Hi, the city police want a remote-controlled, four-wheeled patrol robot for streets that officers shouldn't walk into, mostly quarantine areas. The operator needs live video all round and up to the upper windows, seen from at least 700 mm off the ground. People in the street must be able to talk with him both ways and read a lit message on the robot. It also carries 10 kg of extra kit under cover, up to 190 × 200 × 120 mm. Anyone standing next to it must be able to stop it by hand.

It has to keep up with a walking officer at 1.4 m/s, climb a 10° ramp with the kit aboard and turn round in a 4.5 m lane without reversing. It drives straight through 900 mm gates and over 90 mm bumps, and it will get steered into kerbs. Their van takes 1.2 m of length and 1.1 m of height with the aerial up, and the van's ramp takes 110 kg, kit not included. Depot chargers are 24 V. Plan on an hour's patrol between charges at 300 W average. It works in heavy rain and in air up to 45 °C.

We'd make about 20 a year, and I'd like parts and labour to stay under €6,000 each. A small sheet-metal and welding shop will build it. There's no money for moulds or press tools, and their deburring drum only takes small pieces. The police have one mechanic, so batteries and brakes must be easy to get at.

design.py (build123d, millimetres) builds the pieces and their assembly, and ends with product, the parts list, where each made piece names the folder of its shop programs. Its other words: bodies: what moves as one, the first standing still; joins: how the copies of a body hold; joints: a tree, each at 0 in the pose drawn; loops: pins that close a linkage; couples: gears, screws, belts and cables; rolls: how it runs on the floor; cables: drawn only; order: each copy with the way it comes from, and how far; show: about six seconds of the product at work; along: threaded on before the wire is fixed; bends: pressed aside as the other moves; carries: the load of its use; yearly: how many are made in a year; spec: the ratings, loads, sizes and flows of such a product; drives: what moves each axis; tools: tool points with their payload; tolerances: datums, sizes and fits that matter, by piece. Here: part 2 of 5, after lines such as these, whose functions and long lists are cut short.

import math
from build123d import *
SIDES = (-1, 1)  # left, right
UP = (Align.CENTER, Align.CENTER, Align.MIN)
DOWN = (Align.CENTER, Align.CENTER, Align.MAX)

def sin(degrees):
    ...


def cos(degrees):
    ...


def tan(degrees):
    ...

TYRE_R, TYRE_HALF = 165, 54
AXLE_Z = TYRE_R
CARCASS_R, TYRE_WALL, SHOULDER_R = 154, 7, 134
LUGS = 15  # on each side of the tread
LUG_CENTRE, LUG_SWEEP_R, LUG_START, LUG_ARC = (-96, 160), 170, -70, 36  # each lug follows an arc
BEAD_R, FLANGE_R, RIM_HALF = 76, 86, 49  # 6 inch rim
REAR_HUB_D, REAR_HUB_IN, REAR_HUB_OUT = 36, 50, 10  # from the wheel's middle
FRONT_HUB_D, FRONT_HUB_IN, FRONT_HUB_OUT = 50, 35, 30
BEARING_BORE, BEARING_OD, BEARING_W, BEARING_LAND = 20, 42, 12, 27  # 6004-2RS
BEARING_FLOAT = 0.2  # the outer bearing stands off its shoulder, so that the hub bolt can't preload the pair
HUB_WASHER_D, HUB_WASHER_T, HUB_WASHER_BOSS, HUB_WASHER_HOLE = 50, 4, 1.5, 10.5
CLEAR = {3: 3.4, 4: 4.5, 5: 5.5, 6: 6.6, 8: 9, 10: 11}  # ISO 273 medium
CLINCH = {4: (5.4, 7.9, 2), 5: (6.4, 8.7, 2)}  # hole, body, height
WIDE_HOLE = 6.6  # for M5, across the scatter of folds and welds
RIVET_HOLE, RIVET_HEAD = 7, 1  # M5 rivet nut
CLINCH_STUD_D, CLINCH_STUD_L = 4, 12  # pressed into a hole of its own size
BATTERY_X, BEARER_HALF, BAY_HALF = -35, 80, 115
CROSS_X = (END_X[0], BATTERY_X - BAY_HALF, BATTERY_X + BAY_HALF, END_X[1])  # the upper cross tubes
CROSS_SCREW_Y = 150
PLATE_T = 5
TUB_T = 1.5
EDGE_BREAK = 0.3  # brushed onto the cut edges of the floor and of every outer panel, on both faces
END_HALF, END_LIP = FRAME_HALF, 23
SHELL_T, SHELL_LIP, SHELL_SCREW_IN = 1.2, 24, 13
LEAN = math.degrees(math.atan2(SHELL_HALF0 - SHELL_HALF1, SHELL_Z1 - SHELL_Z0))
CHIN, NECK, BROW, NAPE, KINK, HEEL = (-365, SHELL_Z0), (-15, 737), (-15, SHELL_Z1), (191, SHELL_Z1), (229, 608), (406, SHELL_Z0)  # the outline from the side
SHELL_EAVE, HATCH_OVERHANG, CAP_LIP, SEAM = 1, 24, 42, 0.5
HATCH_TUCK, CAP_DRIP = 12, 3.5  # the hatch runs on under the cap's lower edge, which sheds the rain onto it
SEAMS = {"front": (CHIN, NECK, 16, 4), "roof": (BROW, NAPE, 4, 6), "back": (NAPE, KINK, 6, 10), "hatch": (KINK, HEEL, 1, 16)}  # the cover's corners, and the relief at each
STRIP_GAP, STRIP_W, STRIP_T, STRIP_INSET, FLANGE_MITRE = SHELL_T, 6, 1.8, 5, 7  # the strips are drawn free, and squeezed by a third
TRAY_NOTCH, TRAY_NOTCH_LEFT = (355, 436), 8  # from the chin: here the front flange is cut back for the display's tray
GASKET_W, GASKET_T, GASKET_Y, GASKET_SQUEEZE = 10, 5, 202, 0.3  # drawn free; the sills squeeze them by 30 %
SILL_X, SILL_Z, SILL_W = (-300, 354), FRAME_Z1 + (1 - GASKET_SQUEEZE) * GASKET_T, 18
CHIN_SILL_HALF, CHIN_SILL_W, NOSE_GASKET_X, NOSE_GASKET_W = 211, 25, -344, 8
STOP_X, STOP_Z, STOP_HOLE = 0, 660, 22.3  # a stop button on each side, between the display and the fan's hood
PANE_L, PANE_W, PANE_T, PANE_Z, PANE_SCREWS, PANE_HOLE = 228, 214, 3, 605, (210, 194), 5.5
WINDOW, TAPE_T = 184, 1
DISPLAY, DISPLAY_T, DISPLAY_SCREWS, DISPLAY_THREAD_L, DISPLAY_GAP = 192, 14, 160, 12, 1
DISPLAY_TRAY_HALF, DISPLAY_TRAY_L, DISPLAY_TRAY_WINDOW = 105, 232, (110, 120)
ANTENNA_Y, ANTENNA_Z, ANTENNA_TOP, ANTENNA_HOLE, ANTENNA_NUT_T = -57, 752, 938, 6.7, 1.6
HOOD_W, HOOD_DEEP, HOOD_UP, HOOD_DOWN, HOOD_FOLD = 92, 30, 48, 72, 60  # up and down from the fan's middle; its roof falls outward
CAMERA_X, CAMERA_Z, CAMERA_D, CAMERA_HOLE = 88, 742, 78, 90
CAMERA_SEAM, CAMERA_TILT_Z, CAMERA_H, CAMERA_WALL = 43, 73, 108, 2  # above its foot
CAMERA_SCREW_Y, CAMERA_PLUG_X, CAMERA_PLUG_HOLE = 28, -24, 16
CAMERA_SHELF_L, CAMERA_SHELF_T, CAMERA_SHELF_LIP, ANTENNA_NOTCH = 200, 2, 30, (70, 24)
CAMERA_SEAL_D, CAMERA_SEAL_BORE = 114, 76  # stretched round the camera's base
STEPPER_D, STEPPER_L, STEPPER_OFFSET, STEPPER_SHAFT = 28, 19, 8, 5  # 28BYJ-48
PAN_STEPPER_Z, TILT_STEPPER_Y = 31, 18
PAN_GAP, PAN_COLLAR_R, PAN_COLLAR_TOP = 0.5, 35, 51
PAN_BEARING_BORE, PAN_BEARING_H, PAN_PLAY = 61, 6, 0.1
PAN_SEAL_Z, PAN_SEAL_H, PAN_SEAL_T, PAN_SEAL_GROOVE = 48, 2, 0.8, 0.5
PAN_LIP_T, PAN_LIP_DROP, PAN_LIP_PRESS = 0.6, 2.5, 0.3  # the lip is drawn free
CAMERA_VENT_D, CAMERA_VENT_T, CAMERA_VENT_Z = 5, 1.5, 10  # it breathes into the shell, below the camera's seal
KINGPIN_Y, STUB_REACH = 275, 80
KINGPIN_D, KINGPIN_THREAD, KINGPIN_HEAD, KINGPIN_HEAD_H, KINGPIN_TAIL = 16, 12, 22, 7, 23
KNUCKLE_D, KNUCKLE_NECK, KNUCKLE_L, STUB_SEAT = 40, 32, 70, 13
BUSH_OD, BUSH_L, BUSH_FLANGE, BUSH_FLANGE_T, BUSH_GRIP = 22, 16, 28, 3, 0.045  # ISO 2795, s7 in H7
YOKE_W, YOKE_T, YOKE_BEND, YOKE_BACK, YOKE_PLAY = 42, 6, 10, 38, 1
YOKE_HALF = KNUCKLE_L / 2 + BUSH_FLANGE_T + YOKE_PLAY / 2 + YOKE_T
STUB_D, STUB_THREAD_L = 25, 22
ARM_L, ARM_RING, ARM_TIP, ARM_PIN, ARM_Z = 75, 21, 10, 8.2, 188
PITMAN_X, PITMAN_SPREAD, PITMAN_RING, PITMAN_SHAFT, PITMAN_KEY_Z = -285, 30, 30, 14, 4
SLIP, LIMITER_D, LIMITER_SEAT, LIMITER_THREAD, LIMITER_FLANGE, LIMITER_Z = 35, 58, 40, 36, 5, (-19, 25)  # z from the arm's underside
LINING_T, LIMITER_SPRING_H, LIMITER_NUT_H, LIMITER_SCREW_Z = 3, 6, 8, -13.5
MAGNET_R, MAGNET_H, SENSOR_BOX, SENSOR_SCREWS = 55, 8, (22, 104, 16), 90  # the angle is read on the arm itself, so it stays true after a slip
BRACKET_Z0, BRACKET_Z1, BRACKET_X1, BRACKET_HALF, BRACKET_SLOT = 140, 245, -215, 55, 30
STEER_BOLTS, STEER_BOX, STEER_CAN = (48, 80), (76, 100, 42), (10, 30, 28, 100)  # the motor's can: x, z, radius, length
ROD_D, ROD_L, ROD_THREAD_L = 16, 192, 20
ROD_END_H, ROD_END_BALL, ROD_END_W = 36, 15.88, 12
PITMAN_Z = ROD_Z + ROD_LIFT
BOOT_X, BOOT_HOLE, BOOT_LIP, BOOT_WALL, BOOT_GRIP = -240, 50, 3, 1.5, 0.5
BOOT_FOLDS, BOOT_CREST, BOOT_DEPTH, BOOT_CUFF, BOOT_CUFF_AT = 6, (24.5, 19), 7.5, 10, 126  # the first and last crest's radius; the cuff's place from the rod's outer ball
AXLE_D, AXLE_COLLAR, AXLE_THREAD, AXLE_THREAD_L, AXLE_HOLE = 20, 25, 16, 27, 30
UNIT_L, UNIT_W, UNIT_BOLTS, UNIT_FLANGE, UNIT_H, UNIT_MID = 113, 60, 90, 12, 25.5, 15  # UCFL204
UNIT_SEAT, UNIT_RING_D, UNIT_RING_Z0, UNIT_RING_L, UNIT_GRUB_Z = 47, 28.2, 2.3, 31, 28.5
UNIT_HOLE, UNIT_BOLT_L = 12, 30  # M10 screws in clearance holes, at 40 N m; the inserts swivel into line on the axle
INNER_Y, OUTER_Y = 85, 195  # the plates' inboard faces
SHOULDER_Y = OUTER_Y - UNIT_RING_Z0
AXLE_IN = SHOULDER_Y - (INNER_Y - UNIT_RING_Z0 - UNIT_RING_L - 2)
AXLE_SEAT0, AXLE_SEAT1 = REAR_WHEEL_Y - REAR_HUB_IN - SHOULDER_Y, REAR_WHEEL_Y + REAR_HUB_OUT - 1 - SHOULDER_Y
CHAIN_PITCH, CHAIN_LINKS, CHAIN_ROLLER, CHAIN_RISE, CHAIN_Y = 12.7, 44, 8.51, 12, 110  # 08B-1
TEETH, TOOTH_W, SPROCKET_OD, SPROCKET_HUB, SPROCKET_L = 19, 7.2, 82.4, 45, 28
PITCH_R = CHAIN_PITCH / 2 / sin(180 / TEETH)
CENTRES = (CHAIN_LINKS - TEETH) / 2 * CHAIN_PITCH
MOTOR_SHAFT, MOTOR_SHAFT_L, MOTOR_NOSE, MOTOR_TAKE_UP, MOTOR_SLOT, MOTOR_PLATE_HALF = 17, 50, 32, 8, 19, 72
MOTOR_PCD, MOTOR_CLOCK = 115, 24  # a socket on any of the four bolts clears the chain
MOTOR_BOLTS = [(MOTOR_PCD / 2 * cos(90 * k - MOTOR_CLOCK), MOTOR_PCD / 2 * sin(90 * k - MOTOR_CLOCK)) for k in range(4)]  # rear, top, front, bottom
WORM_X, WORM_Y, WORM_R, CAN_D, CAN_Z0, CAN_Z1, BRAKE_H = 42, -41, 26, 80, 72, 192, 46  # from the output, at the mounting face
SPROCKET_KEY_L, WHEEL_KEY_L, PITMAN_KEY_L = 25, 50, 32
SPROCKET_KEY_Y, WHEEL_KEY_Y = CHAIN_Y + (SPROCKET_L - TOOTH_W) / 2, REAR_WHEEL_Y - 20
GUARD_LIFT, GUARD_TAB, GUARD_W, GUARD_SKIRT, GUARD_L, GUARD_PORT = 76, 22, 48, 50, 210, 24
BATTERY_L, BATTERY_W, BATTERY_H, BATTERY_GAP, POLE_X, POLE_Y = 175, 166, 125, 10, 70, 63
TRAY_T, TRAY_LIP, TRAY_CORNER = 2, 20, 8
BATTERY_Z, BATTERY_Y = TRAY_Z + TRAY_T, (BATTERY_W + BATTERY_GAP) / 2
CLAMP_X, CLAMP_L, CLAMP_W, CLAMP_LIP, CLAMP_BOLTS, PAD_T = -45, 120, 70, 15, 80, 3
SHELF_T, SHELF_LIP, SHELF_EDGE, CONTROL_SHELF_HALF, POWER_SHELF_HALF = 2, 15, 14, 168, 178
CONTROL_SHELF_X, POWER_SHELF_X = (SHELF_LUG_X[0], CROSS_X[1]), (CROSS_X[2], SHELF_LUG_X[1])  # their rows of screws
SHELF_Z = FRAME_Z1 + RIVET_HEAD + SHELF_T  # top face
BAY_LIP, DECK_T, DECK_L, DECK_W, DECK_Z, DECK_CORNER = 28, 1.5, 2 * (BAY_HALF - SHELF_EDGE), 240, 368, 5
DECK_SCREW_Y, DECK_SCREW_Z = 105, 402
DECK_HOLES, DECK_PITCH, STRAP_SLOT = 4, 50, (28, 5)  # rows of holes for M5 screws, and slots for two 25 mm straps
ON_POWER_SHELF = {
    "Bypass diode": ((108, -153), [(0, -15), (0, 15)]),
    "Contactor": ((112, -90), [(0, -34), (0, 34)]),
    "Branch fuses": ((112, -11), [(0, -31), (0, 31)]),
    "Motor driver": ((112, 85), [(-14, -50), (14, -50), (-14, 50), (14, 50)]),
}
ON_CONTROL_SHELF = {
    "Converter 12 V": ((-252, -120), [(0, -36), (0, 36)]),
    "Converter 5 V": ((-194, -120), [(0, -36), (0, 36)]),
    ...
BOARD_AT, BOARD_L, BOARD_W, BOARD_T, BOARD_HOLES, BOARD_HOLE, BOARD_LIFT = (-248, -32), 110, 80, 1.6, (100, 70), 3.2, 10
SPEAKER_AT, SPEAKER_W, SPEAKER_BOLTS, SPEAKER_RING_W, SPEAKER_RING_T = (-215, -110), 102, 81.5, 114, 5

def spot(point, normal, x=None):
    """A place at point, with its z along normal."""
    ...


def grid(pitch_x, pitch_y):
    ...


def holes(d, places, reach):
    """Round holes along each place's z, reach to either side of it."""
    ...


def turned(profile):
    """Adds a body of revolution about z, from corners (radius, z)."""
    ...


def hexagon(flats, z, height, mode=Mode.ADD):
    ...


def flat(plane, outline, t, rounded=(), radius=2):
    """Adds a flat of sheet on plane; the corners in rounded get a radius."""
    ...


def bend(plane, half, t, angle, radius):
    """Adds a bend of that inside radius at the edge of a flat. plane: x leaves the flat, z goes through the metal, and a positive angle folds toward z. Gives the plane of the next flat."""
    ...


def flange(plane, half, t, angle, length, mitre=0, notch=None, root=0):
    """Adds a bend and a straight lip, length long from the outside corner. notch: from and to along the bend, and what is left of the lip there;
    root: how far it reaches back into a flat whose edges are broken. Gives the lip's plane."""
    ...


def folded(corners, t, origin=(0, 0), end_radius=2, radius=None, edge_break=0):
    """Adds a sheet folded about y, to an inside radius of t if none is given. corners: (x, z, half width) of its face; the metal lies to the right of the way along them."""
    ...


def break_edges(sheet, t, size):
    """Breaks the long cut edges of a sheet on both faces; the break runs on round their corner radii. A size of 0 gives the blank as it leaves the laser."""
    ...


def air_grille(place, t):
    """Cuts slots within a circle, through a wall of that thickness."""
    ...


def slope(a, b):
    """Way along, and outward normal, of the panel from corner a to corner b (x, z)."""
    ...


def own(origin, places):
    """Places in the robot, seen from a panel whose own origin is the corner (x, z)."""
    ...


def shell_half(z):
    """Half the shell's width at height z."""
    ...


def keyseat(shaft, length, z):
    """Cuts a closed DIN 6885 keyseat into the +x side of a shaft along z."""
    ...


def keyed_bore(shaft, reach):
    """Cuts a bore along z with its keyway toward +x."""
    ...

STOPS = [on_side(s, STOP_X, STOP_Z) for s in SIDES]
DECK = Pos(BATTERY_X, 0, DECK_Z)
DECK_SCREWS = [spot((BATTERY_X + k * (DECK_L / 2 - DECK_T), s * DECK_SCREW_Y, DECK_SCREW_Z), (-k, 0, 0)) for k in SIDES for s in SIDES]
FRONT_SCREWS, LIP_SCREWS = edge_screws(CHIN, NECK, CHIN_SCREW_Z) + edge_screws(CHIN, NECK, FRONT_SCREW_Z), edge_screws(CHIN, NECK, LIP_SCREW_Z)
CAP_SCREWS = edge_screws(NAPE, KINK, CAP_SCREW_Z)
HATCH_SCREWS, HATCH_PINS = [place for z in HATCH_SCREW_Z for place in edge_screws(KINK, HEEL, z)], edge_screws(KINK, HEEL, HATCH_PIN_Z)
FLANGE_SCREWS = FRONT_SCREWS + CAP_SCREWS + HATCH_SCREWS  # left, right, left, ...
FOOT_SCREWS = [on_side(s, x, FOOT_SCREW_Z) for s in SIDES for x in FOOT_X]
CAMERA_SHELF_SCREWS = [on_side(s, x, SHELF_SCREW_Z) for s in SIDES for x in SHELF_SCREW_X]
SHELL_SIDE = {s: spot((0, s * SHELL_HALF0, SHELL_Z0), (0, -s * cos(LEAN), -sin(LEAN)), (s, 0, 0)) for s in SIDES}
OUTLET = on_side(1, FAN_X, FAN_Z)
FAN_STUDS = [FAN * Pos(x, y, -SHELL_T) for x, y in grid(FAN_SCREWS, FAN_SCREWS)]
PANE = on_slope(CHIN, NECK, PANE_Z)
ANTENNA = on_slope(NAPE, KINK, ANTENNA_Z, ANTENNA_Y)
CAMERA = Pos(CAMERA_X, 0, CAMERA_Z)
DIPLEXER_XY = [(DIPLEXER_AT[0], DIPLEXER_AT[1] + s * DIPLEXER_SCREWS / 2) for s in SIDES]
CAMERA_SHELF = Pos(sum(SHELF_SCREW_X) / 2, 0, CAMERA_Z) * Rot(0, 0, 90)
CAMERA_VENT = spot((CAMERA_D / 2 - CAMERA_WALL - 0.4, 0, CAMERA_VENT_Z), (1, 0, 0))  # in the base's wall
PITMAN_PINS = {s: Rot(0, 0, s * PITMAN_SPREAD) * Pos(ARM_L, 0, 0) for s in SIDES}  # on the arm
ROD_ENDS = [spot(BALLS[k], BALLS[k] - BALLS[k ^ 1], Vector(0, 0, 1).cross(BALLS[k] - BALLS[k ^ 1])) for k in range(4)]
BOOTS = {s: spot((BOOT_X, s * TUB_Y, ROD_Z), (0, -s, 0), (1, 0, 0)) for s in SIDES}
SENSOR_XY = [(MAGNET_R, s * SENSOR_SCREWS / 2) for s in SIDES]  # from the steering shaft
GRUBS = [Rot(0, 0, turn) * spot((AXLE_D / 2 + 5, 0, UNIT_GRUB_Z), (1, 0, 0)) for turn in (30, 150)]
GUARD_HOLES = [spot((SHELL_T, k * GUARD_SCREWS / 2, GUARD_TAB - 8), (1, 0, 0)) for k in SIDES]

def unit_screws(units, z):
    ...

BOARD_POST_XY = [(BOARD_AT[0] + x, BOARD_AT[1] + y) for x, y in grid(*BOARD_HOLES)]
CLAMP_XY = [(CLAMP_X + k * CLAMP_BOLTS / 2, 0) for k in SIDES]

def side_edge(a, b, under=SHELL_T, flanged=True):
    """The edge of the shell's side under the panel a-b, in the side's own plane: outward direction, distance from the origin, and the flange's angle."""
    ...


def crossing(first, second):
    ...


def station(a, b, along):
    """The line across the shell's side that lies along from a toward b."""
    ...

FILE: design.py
def shell_side(side, edge_break):
    sill = side_edge((HEEL[0], SILL_Z), (CHIN[0], SILL_Z), 0)
    seams = {name: side_edge(a, b, SHELL_T + STRIP_GAP) for name, (a, b, _, _) in SEAMS.items()}
    edges = [sill, seams["front"], side_edge(NECK, BROW, flanged=False), seams["roof"], seams["back"], seams["hatch"]]
    outline = [crossing(edges[k - 1], edge) for k, edge in enumerate(edges)]
    here = SHELL_SIDE[1].inverse()
    lips = [(seams[name], [station(a, b, along) for along in (start, math.dist(a, b) - end, *TRAY_NOTCH * (name == "front"))], SHELL_LIP, FLANGE_MITRE) for name, (a, b, start, end) in SEAMS.items()]
    lips.append((sill, [(Vector(1, 0), x, 0) for x in SILL_X], SILL_W, 0))
    with BuildPart() as panel:
        flat(Plane.XY, outline, SHELL_T, outline)
        if side > 0:  # for the fan
            air_grille(here * OUTLET, SHELL_T)
        break_edges(panel, SHELL_T, edge_break)
        for edge, lines, length, mitre in lips:
            a, b, *cuts = (Vector(crossing(edge, line)) for line in lines)
            plane = Plane((a + b) / 2, x_dir=edge[0], z_dir=(0, 0, 1))
            notch = cuts and (*sorted(plane.to_local_coords(cut).Y for cut in cuts), TRAY_NOTCH_LEFT)
            flange(plane, (b - a).length / 2, SHELL_T, edge[2], length, mitre, notch, edge_break)
        holes(WIDE_HOLE, [here * place for place in FOOT_SCREWS[2:] + HATCH_PINS[1:]], 4 * SHELL_T)
        holes(CLEAR[5], [here * place for place in CAMERA_SHELF_SCREWS[2:]], 2 * SHELL_T)
        holes(STOP_HOLE, [here * STOPS[1]], 2 * SHELL_T)
        holes(RIVET_HOLE, [here * place for place in FLANGE_SCREWS[1::2]], 4 * SHELL_T)
        holes(CLINCH[5][0], [here * LIP_SCREWS[1]], 4 * SHELL_T)
        if side < 0:
            mirror(about=Plane.YZ, mode=Mode.REPLACE)
        else:  # for the fan
            holes(CLINCH_STUD_D, [here * place for place in FAN_STUDS], 2 * SHELL_T)
    return panel.part


def make_left_shell_side(edge_break=EDGE_BREAK):
    return shell_side(-1, edge_break)


def make_right_shell_side(edge_break=EDGE_BREAK):
    return shell_side(1, edge_break)


def make_rain_hood():
    """Its level mouth looks straight down, 26 below the grille; y runs down the shell's side. Its roof's corners are welded shut."""
    half, brow = HOOD_W / 2 - 2 * SHELL_T, HOOD_UP - HOOD_DEEP / tan(HOOD_FOLD) - 2 * SHELL_T * tan(HOOD_FOLD / 2)
    face, length, run = Plane((0, (HOOD_DOWN - brow) / 2, HOOD_DEEP), x_dir=(0, -1, 0), z_dir=(0, 0, -1)), brow + HOOD_DOWN, HOOD_DEEP - 2 * SHELL_T
    with BuildPart() as hood:
        flat(face, [(-length / 2, -half), (length / 2, -half), (length / 2, half), (-length / 2, half)], SHELL_T)
        flange(Plane(face.location * Pos(length / 2, 0, 0)), half, SHELL_T, HOOD_FOLD, (HOOD_DEEP - SHELL_T * cos(HOOD_FOLD)) / sin(HOOD_FOLD))
        for s in SIDES:
            cheek = bend(Plane(face.location * Rot(0, 0, 90 * s) * Pos(half, 0, 0)), length / 2, SHELL_T, 90, SHELL_T)
            flat(cheek, [(0, s * length / 2), (run, s * (length / 2 - run * tan(LEAN))), (run, -s * (length / 2 + run / tan(HOOD_FOLD))), (0, -s * length / 2)], SHELL_T)
    return hood.part


def cover_corner(a, b, along, under=0):
    """A corner of a cover panel, along from a toward b: x, z, and the half width that covers the sides' edges."""
    way, out = slope(a, b)
    point = Vector(a[0], 0, a[1]) + way * along - out * under
    return point.X, point.Z, shell_half(point.Z) + SHELL_EAVE


def cover_outline(a, b, start, end):
    """The corners of a flat cover, along from a toward b and across."""
    return [(along, s * cover_corner(a, b, along)[2]) for along, s in ((start, -1), (end, -1), (end, 1), (start, 1))]


def make_front_panel(edge_break=EDGE_BREAK):
    with BuildPart() as panel:
        way, out = slope(CHIN, NECK)
        fold = 180 - way.get_angle(Vector(1, 0, 0))
        setback = 2 * SHELL_T * tan(fold / 2)
        outline = cover_outline(CHIN, NECK, setback, math.dist(CHIN, NECK) - 2)
        flat(Plane((0, 0, 0), x_dir=way, z_dir=-out), outline, SHELL_T, outline)
        break_edges(panel, SHELL_T, edge_break)
        flange(Plane(way * setback, x_dir=-way, z_dir=-out), CHIN_SILL_HALF, SHELL_T, fold, CHIN_SILL_W, root=edge_break)  # folded back onto the nose's gasket
        holes(WIDE_HOLE, own(CHIN, FRONT_SCREWS + LIP_SCREWS), 2 * SHELL_T)
        with BuildSketch(Plane(own(CHIN, [PANE])[0])):
            RectangleRounded(WINDOW, WINDOW, 3)
            with Locations(*grid(*PANE_SCREWS)):
                Circle(CLEAR[4] / 2)
        extrude(amount=2 * SHELL_T, both=True, mode=Mode.SUBTRACT)
    return panel.part


def make_cap(edge_break=EDGE_BREAK):
    length, way = math.dist(CHIN, NECK), slope(CHIN, NECK)[0]
    lip = [cover_corner(CHIN, NECK, along, SHELL_T) for along in (length - CAP_LIP, length - SHELL_T * way.Z / way.X)]  # between front panel and flanges, in a film of non-setting butyl sealant
    with BuildPart() as cap:
        folded([*lip, cover_corner(BROW, NAPE, 0), cover_corner(NAPE, KINK, 0), cover_corner(NAPE, KINK, math.dist(NAPE, KINK) - CAP_DRIP)], SHELL_T, BROW, edge_break=edge_break)
        holes(CAMERA_HOLE, [(CAMERA_X - BROW[0], 0, 0)], 2 * SHELL_T)
        if edge_break:
            chamfer(cap.edges().filter_by(lambda edge: edge.is_closed), edge_break)
        holes(WIDE_HOLE, own(BROW, LIP_SCREWS + CAP_SCREWS), 3 * SHELL_T)
        holes(ANTENNA_HOLE, own(BROW, [ANTENNA]), 2 * SHELL_T)
    return cap.part


def make_hatch(edge_break=EDGE_BREAK):
    way, out = slope(KINK, HEEL)
    outline, tongue = cover_outline(KINK, HEEL, SEAM, math.dist(KINK, HEEL) + HATCH_OVERHANG), shell_half(KINK[1] + HATCH_TUCK) - 2
    tip = [(-HATCH_TUCK, tongue), (-HATCH_TUCK, -tongue)]
    with BuildPart() as hatch:
        flat(Plane((0, 0, 0), x_dir=way, z_dir=-out), [*outline, (SEAM, tongue), *tip, (SEAM, -tongue)], SHELL_T, outline + tip, 4)
        break_edges(hatch, SHELL_T, edge_break)
        holes(WIDE_HOLE, own(KINK, HATCH_SCREWS), 2 * SHELL_T)
    return hatch.part


def make_camera_shelf():
    top = shell_half(CAMERA_Z) - SHELL_T / cos(LEAN)
    low, drop = top + CAMERA_SHELF_LIP * sin(LEAN), -CAMERA_SHELF_LIP * cos(LEAN)
    with BuildPart() as shelf:
        folded([(x, z, CAMERA_SHELF_L / 2) for x, z in ((-low, drop), (-top, 0), (top, 0), (low, drop))], CAMERA_SHELF_T)
        here = CAMERA_SHELF.inverse()
        holes(CLINCH[5][0], [here * place for place in CAMERA_SHELF_SCREWS], 2 * CAMERA_SHELF_T)
        holes(CLEAR[4], [here * CAMERA * Pos(0, s * CAMERA_SCREW_Y, 0) for s in SIDES] + [here * Pos(x, y, CAMERA_Z) for x, y in DIPLEXER_XY], 2 * CAMERA_SHELF_T)
        holes(CAMERA_PLUG_HOLE, [here * CAMERA * Pos(CAMERA_PLUG_X, 0, 0)], 2 * CAMERA_SHELF_T)
        with BuildSketch():
            with Locations((ANTENNA_Y, -CAMERA_SHELF_L / 2)):  # the antenna's lead goes down here
                SlotCenterToCenter(*ANTENNA_NOTCH, rotation=90)
        extrude(amount=-CAMERA_SHELF_T, mode=Mode.SUBTRACT)
    return shelf.part


def make_camera_seal():
    with BuildPart() as seal:
        with BuildSketch():
            Circle(CAMERA_SEAL_D / 2)
            Circle(CAMERA_SEAL_BORE / 2, mode=Mode.SUBTRACT)
        extrude(amount=PAD_T)
    return seal.part


def make_pane():
    with BuildPart() as pane:
        with BuildSketch():
            RectangleRounded(PANE_L, PANE_W, 3)
            with Locations(*grid(*PANE_SCREWS)):
                Circle(PANE_HOLE / 2, mode=Mode.SUBTRACT)
        extrude(amount=PANE_T)
    return pane.part


def make_window_tape():
    with BuildPart() as tape:
        with BuildSketch():
            RectangleRounded(PANE_L, PANE_W, 3)
            RectangleRounded(WINDOW, WINDOW, 3, mode=Mode.SUBTRACT)
            with Locations(*grid(*PANE_SCREWS)):
                Circle(CLEAR[4] / 2, mode=Mode.SUBTRACT)
        extrude(amount=TAPE_T)
    return tape.part


def make_display_tray():
    wall, end, deep = DISPLAY / 2 + 1.5, DISPLAY_TRAY_L / 2, -DISPLAY_GAP - DISPLAY_T
    with BuildPart() as tray:
        folded([(x, z, DISPLAY_TRAY_HALF) for x, z in ((-end, 0), (-wall, 0), (-wall, deep), (wall, deep), (wall, 0), (end, 0))], SHELL_T)
        holes(CLINCH[4][0], grid(*PANE_SCREWS), 2 * SHELL_T)
        holes(CLEAR[4], [(x, y, deep) for x, y in grid(DISPLAY_SCREWS, DISPLAY_SCREWS)], 2 * SHELL_T)
        with BuildSketch(Plane.XY.offset(deep)):
            RectangleRounded(*DISPLAY_TRAY_WINDOW, 10)  # for the display's plugs and air
        extrude(amount=-SHELL_T, mode=Mode.SUBTRACT)
    return tray.part


def make_shell_gasket():
    with BuildPart() as gasket:
        Box(SILL_X[1] - SILL_X[0], GASKET_W, GASKET_T, align=UP)
    return gasket.part


def make_nose_gasket():
    with BuildPart() as gasket:
        Box(NOSE_GASKET_W, 2 * END_HALF, GASKET_T, align=UP)
    return gasket.part


def strip_ends(name, side):
    """The two ends of the foam strip on a side's flange; the front one ends at the cap's lip."""
    a, b, start, end = SEAMS[name]
    corners = [cover_corner(a, b, along, SHELL_T + STRIP_GAP) for along in (start, math.dist(a, b) - (CAP_LIP + 1 if name == "front" else end))]
    return [Vector(x, side * (shell_half(z) - STRIP_INSET), z) for x, z, _ in corners]


def strip_places(name):
    return [spot((p + q) / 2, slope(*SEAMS[name][:2])[1], q - p) for p, q in (strip_ends(name, s) for s in SIDES)]


def strip(name):
    p, q = strip_ends(name, 1)
    with BuildPart() as gasket:
        Box(int((q - p).length), STRIP_W, STRIP_T, align=UP)
    return gasket.part


def make_front_gasket():
    return strip("front")


def make_roof_gasket():
    return strip("roof")


def make_back_gasket():
    return strip("back")


def make_hatch_gasket():
    return strip("hatch")



JOURNAL = 19.98  # g7 in the 20 mm bores of the 6004 and 204 bearings
KINGPIN_RUN = KINGPIN_D - 0.05
KINGPIN_SHANK = 2 * YOKE_HALF - YOKE_T + 0.5  # its shoulder seats on the lower ear, its head stands just clear
KINGPIN_PROFILE = [(KINGPIN_THREAD / 2 - 1.2, -KINGPIN_TAIL), (KINGPIN_THREAD / 2, 1.2 - KINGPIN_TAIL), (KINGPIN_THREAD / 2, 0), (KINGPIN_RUN / 2 - 0.5, 0), (KINGPIN_RUN / 2, 0.5), (KINGPIN_RUN / 2, KINGPIN_SHANK)]


def make_kingpin():
    with BuildPart() as pin:
        turned([(0, -KINGPIN_TAIL), *KINGPIN_PROFILE, (0, KINGPIN_SHANK)])
        hexagon(KINGPIN_HEAD, KINGPIN_SHANK, KINGPIN_HEAD_H)
        with Locations((0, 0, KINGPIN_SHANK + KINGPIN_HEAD_H)):  # takes the corners off the head
            Cone(KINGPIN_HEAD / 2 - 0.5 + 2 * KINGPIN_SHANK, KINGPIN_HEAD / 2 - 0.5, 2 * KINGPIN_SHANK, align=DOWN, mode=Mode.INTERSECT)
    return pin.part


def make_knuckle():
    half, step = KNUCKLE_L / 2, ARM_Z - AXLE_Z
    with BuildPart() as knuckle:
        turned([(BUSH_OD / 2 + 0.5, -half), (KNUCKLE_D / 2 - 1, -half), (KNUCKLE_D / 2, 1 - half), (KNUCKLE_D / 2, step), (KNUCKLE_NECK / 2, step), (KNUCKLE_NECK / 2, half - 0.5), (KNUCKLE_NECK / 2 - 0.5, half),
                (BUSH_OD / 2 + 0.5, half), (BUSH_OD / 2, half - 0.5), (BUSH_OD / 2, 0.5 - half)])
        with Locations(spot((STUB_SEAT, 0, 0), (1, 0, 0))):  # socket for the stub axle
            Cylinder(STUB_D / 2, KNUCKLE_D, align=UP, mode=Mode.SUBTRACT)
    return knuckle.part


STUB_ROOT, STUB_END = STUB_SEAT - STUB_REACH, FRONT_HUB_OUT - 0.5  # from the wheel's middle
STUB_PROFILE = [(JOURNAL / 2 - 1, STUB_END), (JOURNAL / 2, STUB_END - 1), (JOURNAL / 2, -FRONT_HUB_IN), (STUB_D / 2 - 0.05, -FRONT_HUB_IN), (STUB_D / 2 - 0.05, STUB_ROOT + 0.5), (STUB_D / 2 - 0.55, STUB_ROOT)]
STUB_DRILL_L = STUB_THREAD_L + 5


def make_stub_axle():
    with BuildPart() as stub:
        turned([(0, STUB_END - STUB_DRILL_L - 2.5), (4.25, STUB_END - STUB_DRILL_L), (4.25, STUB_END - STUB_THREAD_L), (5, STUB_END - STUB_THREAD_L), (5, STUB_END), *STUB_PROFILE, (0, STUB_ROOT)])  # M10
    return stub.part


def make_steering_arm():
    lean = math.degrees(math.asin((ARM_RING - ARM_TIP) / ARM_L))
    with BuildPart() as arm:
        with BuildSketch():
            with BuildLine():
                ring, tip = (ARM_RING * sin(lean), ARM_RING * cos(lean)), (ARM_L + ARM_TIP * sin(lean), ARM_TIP * cos(lean))
                ThreePointArc(ring, (-ARM_RING, 0), (ring[0], -ring[1]))
                Line((ring[0], -ring[1]), (tip[0], -tip[1]))
                ThreePointArc((tip[0], -tip[1]), (ARM_L + ARM_TIP, 0), tip)
                Line(tip, ring)
            make_face()
            Circle(KNUCKLE_NECK / 2 + 0.15, mode=Mode.SUBTRACT)
            with Locations((ARM_L, 0)):
                Circle(ARM_PIN / 2, mode=Mode.SUBTRACT)
        extrude(amount=PLATE_T)
    return arm.part


def make_pitman_arm():
    lean = math.degrees(math.acos((PITMAN_RING - ARM_TIP) / ARM_L))
    pin, polar = PITMAN_PINS[1].position, lambda r, angle: Vector(r * cos(angle), r * sin(angle))
    with BuildPart() as arm:
        with BuildSketch():
            with BuildLine():
                ring, tip, front = polar(PITMAN_RING, PITMAN_SPREAD + lean), pin + polar(ARM_TIP, PITMAN_SPREAD + lean), pin + polar(ARM_TIP, 0)
                Line(ring, tip)
                ThreePointArc(tip, pin + polar(ARM_TIP, PITMAN_SPREAD), front)
                mirror(about=Plane.XZ)
                Line(front, (front.X, -front.Y))
                ThreePointArc(ring, (-PITMAN_RING, 0), (ring.X, -ring.Y))
            make_face()
            Circle(LIMITER_SEAT / 2 + 0.1, mode=Mode.SUBTRACT)
            with Locations(*PITMAN_PINS.values()):
                Circle(ARM_PIN / 2, mode=Mode.SUBTRACT)
            with Locations((MAGNET_R, 0)):  # M4
                Circle(2, mode=Mode.SUBTRACT)
        extrude(amount=PLATE_T)
    return arm.part


ROD_PROFILE = [(3.1, 0), (4, -0.9), (4, -ROD_THREAD_L), (ROD_D / 2 - 2, -ROD_THREAD_L), (ROD_D / 2, -ROD_THREAD_L - 6)]  # M8, and a cone that leads into the boot's cuff, from either end


def make_track_rod():
    with BuildPart() as rod:
        turned([(0, 0), *ROD_PROFILE, *[(r, -ROD_L - z) for r, z in ROD_PROFILE[::-1]], (0, -ROD_L)])
    return rod.part


SPACER_L, SPACER_BORE = FRONT_HUB_IN + FRONT_HUB_OUT - 2 * BEARING_W + BEARING_FLOAT, 20.25


def make_bearing_spacer():
    with BuildPart() as spacer:
        Cylinder(STUB_D / 2, SPACER_L, align=UP)
        holes(SPACER_BORE, [(0, 0, 0)], SPACER_L)
        chamfer(spacer.edges().filter_by(GeomType.CIRCLE).group_by(SortBy.RADIUS)[0], 0.5)
    return spacer.part


HUB_WASHER_PROFILE = [(STUB_D / 2, 0), (STUB_D / 2, HUB_WASHER_BOSS), (HUB_WASHER_D / 2, HUB_WASHER_BOSS), (HUB_WASHER_D / 2, HUB_WASHER_BOSS + HUB_WASHER_T - 0.5), (HUB_WASHER_D / 2 - 0.5, HUB_WASHER_BOSS + HUB_WASHER_T)]


def make_hub_washer():
    with BuildPart() as washer:
        turned([(HUB_WASHER_HOLE / 2, 0), *HUB_WASHER_PROFILE, (HUB_WASHER_HOLE / 2, HUB_WASHER_BOSS + HUB_WASHER_T)])
    return washer.part


# ======== Rear drive

AXLE_END = AXLE_SEAT1 + AXLE_THREAD_L
AXLE_INBOARD = [(JOURNAL / 2 - 1, -AXLE_IN), (JOURNAL / 2, 1 - AXLE_IN), (JOURNAL / 2, 0), (AXLE_COLLAR / 2 - 0.5, 0), (AXLE_COLLAR / 2, 0.5)]
AXLE_OUTBOARD = [(AXLE_THREAD / 2 - 1.2, AXLE_END), (AXLE_THREAD / 2, AXLE_END - 1.2), (AXLE_THREAD / 2, AXLE_SEAT1), (JOURNAL / 2 - 0.5, AXLE_SEAT1), (JOURNAL / 2, AXLE_SEAT1 - 0.5), (JOURNAL / 2, AXLE_SEAT0), (AXLE_COLLAR / 2 - 1, AXLE_SEAT0), (AXLE_COLLAR / 2, AXLE_SEAT0 - 2)]

AXLE_KEYS = [(SPROCKET_KEY_L, SPROCKET_KEY_Y - SHOULDER_Y), (WHEEL_KEY_L, WHEEL_KEY_Y - SHOULDER_Y)]  # length, middle


def make_rear_axle():
    with BuildPart() as axle:
        turned([(0, -AXLE_IN), *AXLE_INBOARD, *AXLE_OUTBOARD[::-1], (0, AXLE_END)])
        for length, z in AXLE_KEYS:
            keyseat(AXLE_D, length, z)
    return axle.part


def make_chain_guard():
    with BuildPart() as guard:
        folded([(x, z, GUARD_L / 2) for x, z in ((SHELL_T, GUARD_TAB), (SHELL_T, 0), (GUARD_W, 0), (GUARD_W, -GUARD_SKIRT))], SHELL_T)
        holes(CLEAR[5], GUARD_HOLES, 2 * SHELL_T)
        along, up = MOTOR_PCD / 2 * sin(MOTOR_CLOCK - CHAIN_RISE), MOTOR_PCD / 2 * cos(MOTOR_CLOCK - CHAIN_RISE)
        holes(GUARD_PORT, [spot((GUARD_W, k * (CENTRES / 2 - along), up - GUARD_LIFT), (1, 0, 0)) for k in SIDES], 2 * SHELL_T)  # for a socket on the gearmotor's top bolt, on either side
    return guard.part


# ======== Battery tray and shelves

def make_battery_tray():
    half_x, half_y = BATTERY_L / 2 - 1, BATTERY_Y + BATTERY_W / 2 - 1  # to where the bends begin
    with BuildPart() as tray:
        with BuildSketch():
            Rectangle(2 * half_x, 2 * half_y)
            with Locations(*grid(2 * half_x, 2 * half_y)):  # corner reliefs, which also drain it
                Circle(TRAY_CORNER, mode=Mode.SUBTRACT)
            with Locations(*[(x - BATTERY_X, y) for x, y in CLAMP_XY]):
                Circle(CLEAR[6] / 2, mode=Mode.SUBTRACT)
        extrude(amount=TRAY_T)
        for s in SIDES:
            flange(Plane((s * half_x, 0, 0), x_dir=(s, 0, 0), z_dir=(0, 0, 1)), half_y - TRAY_CORNER, TRAY_T, 90, TRAY_LIP)
            flange(Plane((0, s * half_y, 0), x_dir=(0, s, 0), z_dir=(0, 0, 1)), half_x - TRAY_CORNER, TRAY_T, 90, TRAY_LIP)
    return tray.part


def make_battery_clamp():
    with BuildPart() as clamp:
        with BuildSketch():
            Rectangle(CLAMP_L, CLAMP_W - 4 * TRAY_T)
            with GridLocations(CLAMP_BOLTS, 0, 2, 1):
                Circle(CLEAR[6] / 2, mode=Mode.SUBTRACT)
        extrude(amount=TRAY_T)
        for s in SIDES:
            flange(Plane((0, s * (CLAMP_W / 2 - 2 * TRAY_T), 0), x_dir=(0, s, 0), z_dir=(0, 0, 1)), CLAMP_L / 2, TRAY_T, 90, CLAMP_LIP)
    return clamp.part


def make_battery_pad():
    with BuildPart() as pad:
        with BuildSketch():
            RectangleRounded(CLAMP_L, CLAMP_W - 4 * TRAY_T, 3)
            with GridLocations(CLAMP_BOLTS, 0, 2, 1):
                Circle(4, mode=Mode.SUBTRACT)
        extrude(amount=PAD_T)
    return pad.part


def make_battery_spacer():
    with BuildPart() as spacer:
        with BuildSketch():
            RectangleRounded(CLAMP_BOLTS - 7, BATTERY_H, 5)  # between the clamp's screws
        extrude(amount=BATTERY_GAP)
    return spacer.part


def shelf(rows, half, units, deck_screws, pillars=()):
    """A tray on two rows of screws, with holes for a board's pillars and for the clinch nuts of its units and of the deck."""
    front, rear = rows[0] - SHELF_EDGE, rows[1] + SHELF_EDGE
    front_lip, rear_lip = (BAY_LIP if row in CROSS_X else SHELF_LIP for row in rows)
    with BuildPart() as tray:
        folded([(x, z, half) for x, z in ((rear, rear_lip), (rear, 0), (front, 0), (front, front_lip))], SHELF_T)
        holes(WIDE_HOLE, [(x, s * CROSS_SCREW_Y) for x in rows for s in SIDES], 2 * SHELF_T)
        holes(CLINCH[4][0], unit_screws(units, 0), 2 * SHELF_T)
        holes(CLINCH[5][0], own((0, SHELF_Z - SHELF_T), deck_screws), DECK_T + 2 * SHELF_T)
        if pillars:
            holes(CLEAR[3], pillars, 2 * SHELF_T)
    return tray.part


def make_power_shelf():
    return shelf(POWER_SHELF_X, POWER_SHELF_HALF, ON_POWER_SHELF, DECK_SCREWS[2:])


def make_control_shelf():
    return shelf(CONTROL_SHELF_X, CONTROL_SHELF_HALF, ON_CONTROL_SHELF, DECK_SCREWS[:2], BOARD_POST_XY)


def make_equipment_deck():
    """Takes 10 kg, up to 190 x 200 x 120. Its tall ends keep the load off the modules' terminals, and its side lips stiffen it."""
    half_x, half_y = DECK_L / 2 - 2 * DECK_T, DECK_W / 2 - 2 * DECK_T  # to where the bends begin
    with BuildPart() as deck:
        with BuildSketch():
            Rectangle(2 * half_x, 2 * half_y)
            with Locations(*grid(2 * half_x, 2 * half_y)):  # corner reliefs
                Circle(DECK_CORNER, mode=Mode.SUBTRACT)
            with GridLocations(DECK_PITCH, DECK_PITCH, DECK_HOLES, DECK_HOLES):
                Circle(CLEAR[5] / 2, mode=Mode.SUBTRACT)
            with Locations(*grid(2 * DECK_PITCH, 2 * DECK_SCREW_Y)):
                SlotOverall(*STRAP_SLOT, mode=Mode.SUBTRACT)
        extrude(amount=DECK_T)
        for s in SIDES:
            flange(Plane((s * half_x, 0, 0), x_dir=(s, 0, 0), z_dir=(0, 0, 1)), half_y - DECK_CORNER, DECK_T, 90, SHELF_Z - SHELF_T + BAY_LIP - DECK_Z)
            flange(Plane((0, s * half_y, 0), x_dir=(0, s, 0), z_dir=(0, 0, 1)), half_x - DECK_CORNER, DECK_T, 90, SHELF_LIP)
        holes(WIDE_HOLE, [DECK.inverse() * place for place in DECK_SCREWS], 2 * DECK_T)
    return deck.part


def make_speaker_ring():
    with BuildPart() as ring:
        with BuildSketch():
            RectangleRounded(SPEAKER_RING_W, SPEAKER_RING_W, 12)
            Circle(SPEAKER_W / 2 - 0.25, mode=Mode.SUBTRACT)
            with Locations(*grid(SPEAKER_BOLTS, SPEAKER_BOLTS)):
                Circle(CLEAR[4] / 2, mode=Mode.SUBTRACT)
        extrude(amount=SPEAKER_RING_T)
    return ring.part


def make_control_board():
    with BuildPart() as board:
        with BuildSketch():
            RectangleRounded(BOARD_L, BOARD_W, 3)
            with Locations(*grid(*BOARD_HOLES)):
                Circle(BOARD_HOLE / 2, mode=Mode.SUBTRACT)
        extrude(amount=BOARD_T)
    return board.part


# ======== Bought: wheels

def make_tyre():
    """13 x 5.00-6 with chevron lugs; it turns about y, and the chevrons point to -x on top."""
    def section(inset):
        wall, crown = TYRE_HALF - inset, CARCASS_R - inset
        shoulder, edge = (SHOULDER_R - inset / 3, wall - 4), (crown - 4, wall - 24)
        with BuildSketch() as drawn:
            with BuildLine():
                if inset:
                    heel = (FLANGE_R + 3, wall - 9)
                    Polyline((BEAD_R - 1, 0), (BEAD_R - 1, 31), (BEAD_R + 5, 31), heel)
                    ThreePointArc(heel, (112, wall), shoulder)
                else:
                    heel, rib = (FLANGE_R + 2, RIM_HALF - 2), (SHOULDER_R - 4, wall - 2.5)
                    Polyline((BEAD_R, 0), (BEAD_R, RIM_HALF - 6), (BEAD_R + 2, RIM_HALF - 4), (FLANGE_R - 1, RIM_HALF - 4), heel)
                    ThreePointArc(heel, (110, wall), rib)
                    Polyline(rib, (SHOULDER_R - 3, wall - 1.2), (SHOULDER_R - 1, wall - 1.8), shoulder)
                ThreePointArc(shoulder, (crown - 10, wall - 12), edge)
                mirror(about=Plane.XZ)
                ThreePointArc(edge, (crown, 0), (edge[0], -edge[1]))
            make_face()
        return drawn.sketch

    with BuildPart() as lug:
        with BuildSketch(Plane(Location((*LUG_CENTRE, 0), (0, 0, LUG_START)) * Plane.XZ.location)):  # a curved bar that thickens to its root
            Polygon((LUG_SWEEP_R - 11, SHOULDER_R - 16), (LUG_SWEEP_R + 11, SHOULDER_R - 16), (LUG_SWEEP_R + 4.5, TYRE_R + 1), (LUG_SWEEP_R - 4.5, TYRE_R + 1), align=None)
        revolve(axis=Axis((*LUG_CENTRE, 0), (0, 0, 1)), revolution_arc=LUG_ARC)
        Sphere(TYRE_R, rotation=(90, 0, 0), mode=Mode.INTERSECT)  # the tread's crown
        Box(2 * TYRE_R, 2 * TYRE_HALF - 7, 3 * TYRE_R, mode=Mode.INTERSECT)
        split(bisect_by=Plane(Rot(0, 11, 0) * spot((0, TYRE_HALF - 3.5, TYRE_R - 17), (0, cos(40), sin(40)))), keep=Keep.BOTTOM)  # its shoulder
    pair = [lug.part, lug.part.mirror(Plane.XZ).rotate(Axis.Y, 180 / LUGS)]
    with BuildPart() as tyre:
        revolve(section(0), Axis.Y)
        add([one.rotate(Axis.Y, 360 * k / LUGS) for k in range(LUGS) for one in pair])
        revolve(section(TYRE_WALL), Axis.Y, mode=Mode.SUBTRACT)
    return tyre.part


def rim(hub_d, inboard, outboard):
    """Adds a dished steel rim about z, with its hub tube and valve."""
    dish = [(40, 3), (46, 9), (61, 9), (63, 24), (BEAD_R - 2, 29), (BEAD_R - 2, RIM_HALF - 5), (BEAD_R + 1, RIM_HALF - 2), (FLANGE_R - 3, RIM_HALF - 2)]
    seat = [(FLANGE_R - 1.5, RIM_HALF + 1), (FLANGE_R, RIM_HALF), (FLANGE_R - 2, RIM_HALF - 4), (BEAD_R + 2, RIM_HALF - 4), (BEAD_R, RIM_HALF - 6), (BEAD_R, 27.5), (65, 22.5)]
    with BuildSketch(Plane.XZ) as section:
        Polygon((0, -inboard), (hub_d / 2, -inboard), (hub_d / 2, -3), *[(r, -z) for r, z in dish + seat], *(dish + seat)[::-1], (hub_d / 2, 3), (hub_d / 2, outboard), (0, outboard), align=None)
        fillet([v for v in section.vertices() if (round(v.X), round(abs(v.Y))) in dish[:5]], 3)
    revolve(section.sketch, Axis.Z)
    with Locations(spot((0, -54, -8), (0, 0.3, -1))):
        Cylinder(4, 26, align=UP)


def make_front_rim():
    with BuildPart() as wheel:
        rim(FRONT_HUB_D, FRONT_HUB_IN, FRONT_HUB_OUT)
        holes(BEARING_OD - 5, [(0, 0, 0)], RIM_HALF)
        holes(BEARING_OD - 0.012, [(0, 0, -FRONT_HUB_IN), (0, 0, FRONT_HUB_OUT)], BEARING_W)  # M7 seats
        chamfer(wheel.edges().filter_by(lambda edge: edge.geom_type == GeomType.CIRCLE and abs(2 * edge.radius - BEARING_OD) < 0.1 and edge.center().Z in (-FRONT_HUB_IN, FRONT_HUB_OUT)), 0.6)
    return wheel.part


def make_rear_rim():
    with BuildPart() as wheel:
        rim(REAR_HUB_D, REAR_HUB_IN, REAR_HUB_OUT)
        keyed_bore(AXLE_D, REAR_HUB_IN)
    return wheel.part


# ======== Bought: bearings, chain and gearmotors

def ring(bore, outside, height):
    with BuildPart() as piece:
        Cylinder(outside / 2, height, align=UP)
        holes(bore, [(0, 0, 0)], height)
    return piece.part


def make_wheel_bearing_inner_ring():
    return ring(BEARING_BORE, BEARING_LAND, BEARING_W)


def make_wheel_bearing_outer_ring():
    return ring(BEARING_LAND + 0.1, BEARING_OD, BEARING_W)


def make_kingpin_bush():
    with BuildPart() as bush:
        turned([(KINGPIN_D / 2, BUSH_FLANGE_T - BUSH_L), ((BUSH_OD + BUSH_GRIP) / 2, BUSH_FLANGE_T - BUSH_L), ((BUSH_OD + BUSH_GRIP) / 2, 0), (BUSH_FLANGE / 2, 0), (BUSH_FLANGE / 2, BUSH_FLANGE_T), (KINGPIN_D / 2, BUSH_FLANGE_T)])
        rims = bush.edges().filter_by(GeomType.CIRCLE).group_by(Axis.Z)
        chamfer(rims[0] + rims[-1], 0.4)
    return bush.part


def make_axle_bearing_housing():
    with BuildPart() as housing:
        with BuildSketch():
            Circle(UNIT_W / 2)
            with GridLocations(UNIT_BOLTS, 0, 2, 1):
                Circle((UNIT_L - UNIT_BOLTS) / 2)
            make_hull()
        extrude(amount=UNIT_FLANGE)
        with Locations((0, 0, UNIT_FLANGE)):
            Cone(UNIT_W / 2 - 2, 0.46 * UNIT_W, UNIT_H - UNIT_FLANGE, align=UP)
        with Locations(spot((0, 0, UNIT_MID + 4.5), (cos(50), sin(50), 0))):  # grease nipple
            Cylinder(3.5, UNIT_W / 2 + 4, align=UP)
            Cylinder(2.2, UNIT_W / 2 + 8, align=UP)
        with Locations((0, 0, UNIT_MID)):
            Sphere(UNIT_SEAT / 2 + 0.05, mode=Mode.SUBTRACT)
        holes(0.86 * UNIT_W, [(0, 0, 0)], 0.35 * UNIT_FLANGE)
        holes(UNIT_HOLE, [(-UNIT_BOLTS / 2, 0), (UNIT_BOLTS / 2, 0)], UNIT_FLANGE)
    return housing.part


def make_axle_bearing_outer_ring():
    with BuildPart() as outer:
        with Locations((0, 0, UNIT_MID)):
            Sphere(UNIT_SEAT / 2)
            Cylinder(UNIT_SEAT, 17, mode=Mode.INTERSECT)
        holes(UNIT_RING_D + 0.1, [(0, 0, 0)], UNIT_RING_L)
    return outer.part


def make_axle_bearing_inner_ring():
    with BuildPart() as inner:
        with Locations((0, 0, UNIT_RING_Z0)):
            Cylinder(UNIT_RING_D / 2, UNIT_RING_L, align=UP)
        chamfer(inner.edges().filter_by(GeomType.CIRCLE), 0.6)
        holes(AXLE_D, [(0, 0, 0)], 2 * UNIT_RING_L)
        holes(6, GRUBS, 7)  # M6
    return inner.part


def make_axle_seal():
    with BuildPart() as seal:
        r = AXLE_COLLAR / 2 - 0.5  # stretched on the axle, and slid up to its fitted width of 6, so that its lip presses on the tub
        turned([(r, 1.8), (r + 1.5, 1.8), (r + 5.5, -0.6), (r + 6.6, -0.6), (r + 6.6, 0.2), (r + 3, 2.4), (r + 4, 3), (r + 4, 6), (r, 6)])
    return seal.part


def sprocket(bore):
    seat, flank, spread = 0.505 * CHAIN_ROLLER, 0.12 * CHAIN_ROLLER * (TEETH + 2), 70 - 45 / TEETH  # ISO 606 tooth gap
    end, centre = Vector(PITCH_R - seat * cos(spread), seat * sin(spread)), Vector(PITCH_R - (seat + flank) * cos(spread), (seat + flank) * sin(spread))
    on, tip = (centre + (end - centre).rotate(Axis.Z, turn) for turn in (11, 22))
    under = lambda p: (p.X, -p.Y)
    root, half = SPROCKET_OD / 2 - CHAIN_PITCH / 2, TOOTH_W / 2
    with BuildPart() as wheel:
        turned([(0, -half), (root, -half), (SPROCKET_OD / 2, 1.6 - half), (SPROCKET_OD / 2, half - 1.6), (root, half), (SPROCKET_HUB / 2, half), (SPROCKET_HUB / 2, SPROCKET_L - half), (0, SPROCKET_L - half)])
        with BuildSketch(mode=Mode.PRIVATE) as gap:
            with BuildLine():
                ThreePointArc(end, (PITCH_R - seat, 0), under(end))
                ThreePointArc(under(end), under(on), under(tip))
                Line(under(tip), tip)
                ThreePointArc(tip, on, end)
            make_face()
        with BuildSketch(Plane.XY.offset(-half)):
            with PolarLocations(0, TEETH):
                add(gap.sketch)
        extrude(amount=TOOTH_W, mode=Mode.SUBTRACT)
        keyed_bore(bore, SPROCKET_L)
        with Locations(spot((0, 0, SPROCKET_L / 2), (0, 1, 0))):  # M6 set screw
            Cylinder(3, SPROCKET_HUB, align=UP, mode=Mode.SUBTRACT)
    return wheel.part


def make_motor_sprocket():
    return sprocket(MOTOR_SHAFT)


def make_axle_sprocket():
    return sprocket(AXLE_D)


def make_chain():
    """A closed loop from the motor's sprocket at the origin to the axle's at x = CENTRES."""
    # one taut piece, though the motor's slots set it to 3 mm of slack
    run, wrap, pins = CENTRES / CHAIN_PITCH, TEETH / 2, []
    for k in range(CHAIN_LINKS // 2):
        pins.append(Vector(k * CHAIN_PITCH, PITCH_R) if k < run else Vector(CENTRES, 0) + Vector(0, PITCH_R).rotate(Axis.Z, (run - k) * 180 / wrap))
    pins += [Vector(CENTRES, 0) - pin for pin in pins]
    links = [Location((p + q) / 2, (0, 0, math.degrees(math.atan2(q.Y - p.Y, q.X - p.X)))) for p, q in zip(pins, pins[1:] + pins[:1])]
    with BuildPart() as chain:
        with Locations(*pins):
            Cylinder(CHAIN_ROLLER / 2, 7.75)
            Cylinder(2.2, 17)
        for places, z in ((links[::2], 4.76), (links[1::2], 6.5)):  # inner and outer plates
            with BuildSketch(Plane.XY.offset(z), Plane.XY.offset(-z)):
                with Locations(*places):
                    SlotCenterToCenter(CHAIN_PITCH, 11.8)
            extrude(amount=0.75, both=True)
    return chain.part


def gearmotor(side):
    """Wheelchair gearmotor: it mounts on y = 0, with its output through the origin and its motor upright."""
    with BuildPart() as case:
        with BuildSketch(Plane.XZ):
            Circle(52)
            with Locations(*MOTOR_BOLTS):
                Circle(10)
        extrude(amount=24)
        with BuildSketch(Plane.XZ):
            Circle(48)
        extrude(amount=70)
        fillet(case.edges().group_by(Axis.Y)[0], 8)
        with Locations(spot((0, 0, 0), (0, 1, 0))):
            Cylinder(MOTOR_NOSE / 2, PLATE_T, align=UP)  # nose with the lip seal
        with Locations((WORM_X, WORM_Y, -48)):
            Cylinder(WORM_R, CAN_Z0 + 48, align=UP)  # the worm's barrel
        with Locations((WORM_X, WORM_Y, CAN_Z0 - 16)):
            Cone(WORM_R, CAN_D / 2, 16, align=UP)
        with Locations((WORM_X, WORM_Y, CAN_Z0)):
            Cylinder(CAN_D / 2, CAN_Z1 - CAN_Z0, align=UP)
        with Locations((WORM_X - CAN_D / 2, WORM_Y, CAN_Z1 - 35)):
            Box(16, 26, 20)  # the power leads' boot
        holes(8, [spot((x, 0, z), (0, 1, 0)) for x, z in MOTOR_BOLTS], 18)  # M8
        holes(MOTOR_SHAFT + 0.06, [spot((0, 0, 0), (0, 1, 0))], 55)
        if side < 0:
            mirror(about=Plane.XZ, mode=Mode.REPLACE)
    return case.part


def make_left_gearmotor():
    return gearmotor(-1)


def make_right_gearmotor():
    return gearmotor(1)


def make_gearmotor_brake():
    with BuildPart() as brake:
        Cylinder(CAN_D / 2 - 2, BRAKE_H - 14, align=UP)
        Cylinder(24, BRAKE_H, align=UP)  # the encoder's cap
        fillet(brake.edges().filter_by(GeomType.CIRCLE).group_by(Axis.Z)[-1], 3)
        with Locations((CAN_D / 2 + 10, 0, 20)):
            Box(36, 12, 4)  # hand release
    return brake.part


def make_gearmotor_shaft():
    with BuildPart() as shaft:
        with Locations((0, 0, -54.9)):
            Cylinder(MOTOR_SHAFT / 2, MOTOR_SHAFT_L + 54.9, align=UP)
        chamfer(shaft.edges().group_by(Axis.Z)[-1], 1)
        keyseat(MOTOR_SHAFT, SPROCKET_KEY_L, SPROCKET_KEY_Y - INNER_Y)
    return shaft.part


def make_steering_gearmotor():
    length, width, height = STEER_BOX
    with BuildPart() as case:
        with BuildSketch():
            RectangleRounded(length, width, 10)
        extrude(amount=height)
        Cylinder(BRACKET_SLOT / 2 - 1, 2 * PLATE_T, align=DOWN)
        with Locations(spot((STEER_CAN[0], width / 2, STEER_CAN[1]), (0, 1, 0))):
            Cylinder(*STEER_CAN[2:], align=UP)
            Cylinder(12, STEER_CAN[3] + 6, align=UP)
        holes(CLEAR[6], grid(*STEER_BOLTS), height)
        holes(PITMAN_SHAFT + 0.06, [(0, 0, 0)], 30)
    return case.part


def make_steering_shaft():
    with BuildPart() as shaft:
        with Locations((0, 0, LIMITER_Z[0])):
            Cylinder(PITMAN_SHAFT / 2, BRACKET_Z1 + 29.9 - PITMAN_Z - LIMITER_Z[0], align=UP)
        chamfer(shaft.edges().group_by(Axis.Z)[0], 1)
        keyseat(PITMAN_SHAFT, PITMAN_KEY_L, PITMAN_KEY_Z)
    return shaft.part


def make_torque_limiter_hub():
    (foot, top), seat, thread = LIMITER_Z, LIMITER_SEAT / 2, LIMITER_THREAD / 2
    back, step = -LINING_T - LIMITER_FLANGE, PLATE_T + LINING_T - 1
    with BuildPart() as hub:
        turned([(0, foot), (thread, foot), (thread, back), (LIMITER_D / 2, back), (LIMITER_D / 2, -LINING_T), (seat, -LINING_T), (seat, step - 0.5), (seat - 0.5, step), (thread, step), (thread, top - 1), (thread - 1, top), (0, top)])
        keyed_bore(PITMAN_SHAFT, top - foot)
        with Locations(spot((0, 0, LIMITER_SCREW_Z), (0, 1, 0))):  # M6 set screw
            Cylinder(3, LIMITER_D, align=UP, mode=Mode.SUBTRACT)
    return hub.part


def make_torque_limiter_lining():
    return ring(LIMITER_SEAT + 0.3, LIMITER_D, LINING_T)


def make_torque_limiter_pressure_plate():
    """With its disc spring, as set."""
    bore, r = LIMITER_THREAD / 2 + 0.15, LIMITER_D / 2
    with BuildPart() as plate:
        turned([(bore, 0), (r, 0), (r, 3), (r - 1, 3), (r - 1, 4.8), (bore + 4, LIMITER_SPRING_H), (bore, LIMITER_SPRING_H)])
    return plate.part


def make_torque_limiter_nut():
    with BuildPart() as nut:
        hexagon(46, 0, LIMITER_NUT_H)
        holes(LIMITER_THREAD, [(0, 0, 0)], LIMITER_NUT_H)
    return nut.part


def make_steering_sensor():
    with BuildPart() as sensor:
        with BuildSketch():
            RectangleRounded(*SENSOR_BOX[:2], 4)
        extrude(amount=-SENSOR_BOX[2])
        holes(4, [(0, y) for _, y in SENSOR_XY], 8)  # M4
    return sensor.part


def make_steering_sensor_magnet():
    with BuildPart() as magnet:
        hexagon(12, 0, MAGNET_H)
        turned([*shank(4, PLATE_T), (0, 0)])
    return magnet.part


def make_rod_end():
    with BuildPart() as body:
        Cylinder(11, 9, rotation=(90, 0, 0))
        fillet(body.edges().filter_by(GeomType.CIRCLE), 1.3)
        with Locations((0, 0, -ROD_END_H)):
            Cylinder(6.25, ROD_END_H - 9.5, align=UP)
        hexagon(14, -ROD_END_H, 5)
        holes(8, [(0, 0, -ROD_END_H)], 16)  # M8
        Sphere(ROD_END_BALL / 2 + 0.03, mode=Mode.SUBTRACT)
    return body.part


def make_rod_end_ball():
    with BuildPart() as ball:
        Sphere(ROD_END_BALL / 2)
        Box(ROD_END_BALL, ROD_END_BALL, ROD_END_W, mode=Mode.INTERSECT)
        holes(8, [(0, 0, 0)], ROD_END_W)
    return ball.part


def rod_boot(side):
    """A tapered bellows, as long as the steering has drawn it; z runs inward. Its grommet is buttoned into the tub's side, and its cuff is stretched on the rod."""
    rod = BOOTS[side].inverse() * ROD_ENDS[side + 1]
    cuff = [(rod * Pos(0, 0, -along)).position for along in (BOOT_CUFF_AT, BOOT_CUFF_AT + BOOT_CUFF)]
    mouth, steps, seat, neck = Vector(0, 0, TUB_T + BOOT_LIP), 2 * BOOT_FOLDS, BOOT_HOLE / 2, (ROD_D - BOOT_GRIP) / 2 + BOOT_WALL
    crest = lambda k: BOOT_CREST[0] + (BOOT_CREST[1] - BOOT_CREST[0]) * k / (steps - 2)
    skin = [*((mouth + (cuff[0] - mouth) * k / steps, crest(k) - BOOT_DEPTH * (k % 2)) for k in range(steps - 1)), *((centre, neck) for centre in cuff)]
    with BuildPart() as boot:
        for inset, mode in ((0, Mode.ADD), (BOOT_WALL, Mode.SUBTRACT)):
            for centre, radius in skin:
                with BuildSketch(Plane(centre)):
                    Circle(radius - inset)
            loft(ruled=True, mode=mode)
        bore = BOOT_CREST[0] - BOOT_WALL
        turned([(bore, -BOOT_LIP), (seat + BOOT_LIP + 1, -BOOT_LIP), (seat + BOOT_LIP + 1, 0), (seat, 0), (seat, TUB_T), (seat + BOOT_LIP - 1, TUB_T), (BOOT_CREST[0], mouth.Z), (bore, mouth.Z)])
    return boot.part


def make_left_rod_boot():
    return rod_boot(-1)


def make_right_rod_boot():
    return rod_boot(1)


# ======== Bought: the pan-tilt camera, a sealed outdoor unit that looks along -x

def make_camera_base():
    r, bore, groove = CAMERA_D / 2, PAN_COLLAR_R - CAMERA_WALL, PAN_COLLAR_R - PAN_SEAL_GROOVE
    collar = [(r - CAMERA_WALL, CAMERA_SEAM), (PAN_COLLAR_R, CAMERA_SEAM + 1),  # its foot drains outward
              (PAN_COLLAR_R, PAN_SEAL_Z), (groove, PAN_SEAL_Z), (groove, PAN_SEAL_Z + PAN_SEAL_H), (PAN_COLLAR_R, PAN_SEAL_Z + PAN_SEAL_H),
              (PAN_COLLAR_R, PAN_COLLAR_TOP), (bore, PAN_COLLAR_TOP), (bore, CAMERA_SEAM - CAMERA_WALL), (r - CAMERA_WALL, CAMERA_SEAM - CAMERA_WALL)]
    with BuildPart() as base:
        turned([(0, 0), (r - 3, 0), (r - 1, 3), (r, 20), (r, CAMERA_SEAM), *collar, (r - CAMERA_WALL, 20), (r - 3, 3), (0, 3)])
        with Locations((0, -CAMERA_SCREW_Y), (0, CAMERA_SCREW_Y)):
            Cylinder(4.5, 12, align=UP)
        with Locations((STEPPER_OFFSET, 0, 0)):
            Cylinder(10, PAN_STEPPER_Z - STEPPER_L, align=UP)  # the pan motor's seat
        with Locations((CAMERA_PLUG_X, 0, 0)):
            Box(8, 12, 6, align=UP)  # USB socket
        holes(4, [(0, -CAMERA_SCREW_Y), (0, CAMERA_SCREW_Y)], 10)  # M4
        holes(CAMERA_VENT_D, [CAMERA_VENT], 2 * CAMERA_WALL)
    return base.part


def make_camera_vent():
    with BuildPart() as vent:
        Cylinder(CAMERA_VENT_D / 2, CAMERA_VENT_T, align=UP)
    return vent.part


def make_camera_main_board():
    with BuildPart() as board:
        with BuildSketch():
            Circle(CAMERA_D / 2 - 5)
            with Locations((-8, 0)):
                Rectangle(CAMERA_D, 44, align=(Align.MAX, Align.CENTER), mode=Mode.INTERSECT)
        extrude(amount=1.2)
        with Locations((-18, 8, 1.2)):
            Box(12, 12, 2, align=UP)
    return board.part


def make_camera_pan_bearing():
    return ring(PAN_BEARING_BORE, 2 * (PAN_COLLAR_R - CAMERA_WALL), PAN_BEARING_H)


def make_camera_pan_seal():
    """Its lip points down and out, so that water from the seam presses it harder on the skirt."""
    seat, band, tip = PAN_COLLAR_R - PAN_SEAL_GROOVE, PAN_COLLAR_R + PAN_SEAL_T, CAMERA_D / 2 - CAMERA_WALL + PAN_LIP_PRESS
    with BuildPart() as seal:
        turned([(seat, 0), (band - PAN_LIP_T, 0), (tip - PAN_LIP_T, -PAN_LIP_DROP), (tip, -PAN_LIP_DROP), (band, 0), (band, PAN_SEAL_H), (seat, PAN_SEAL_H)])
    return seal.part
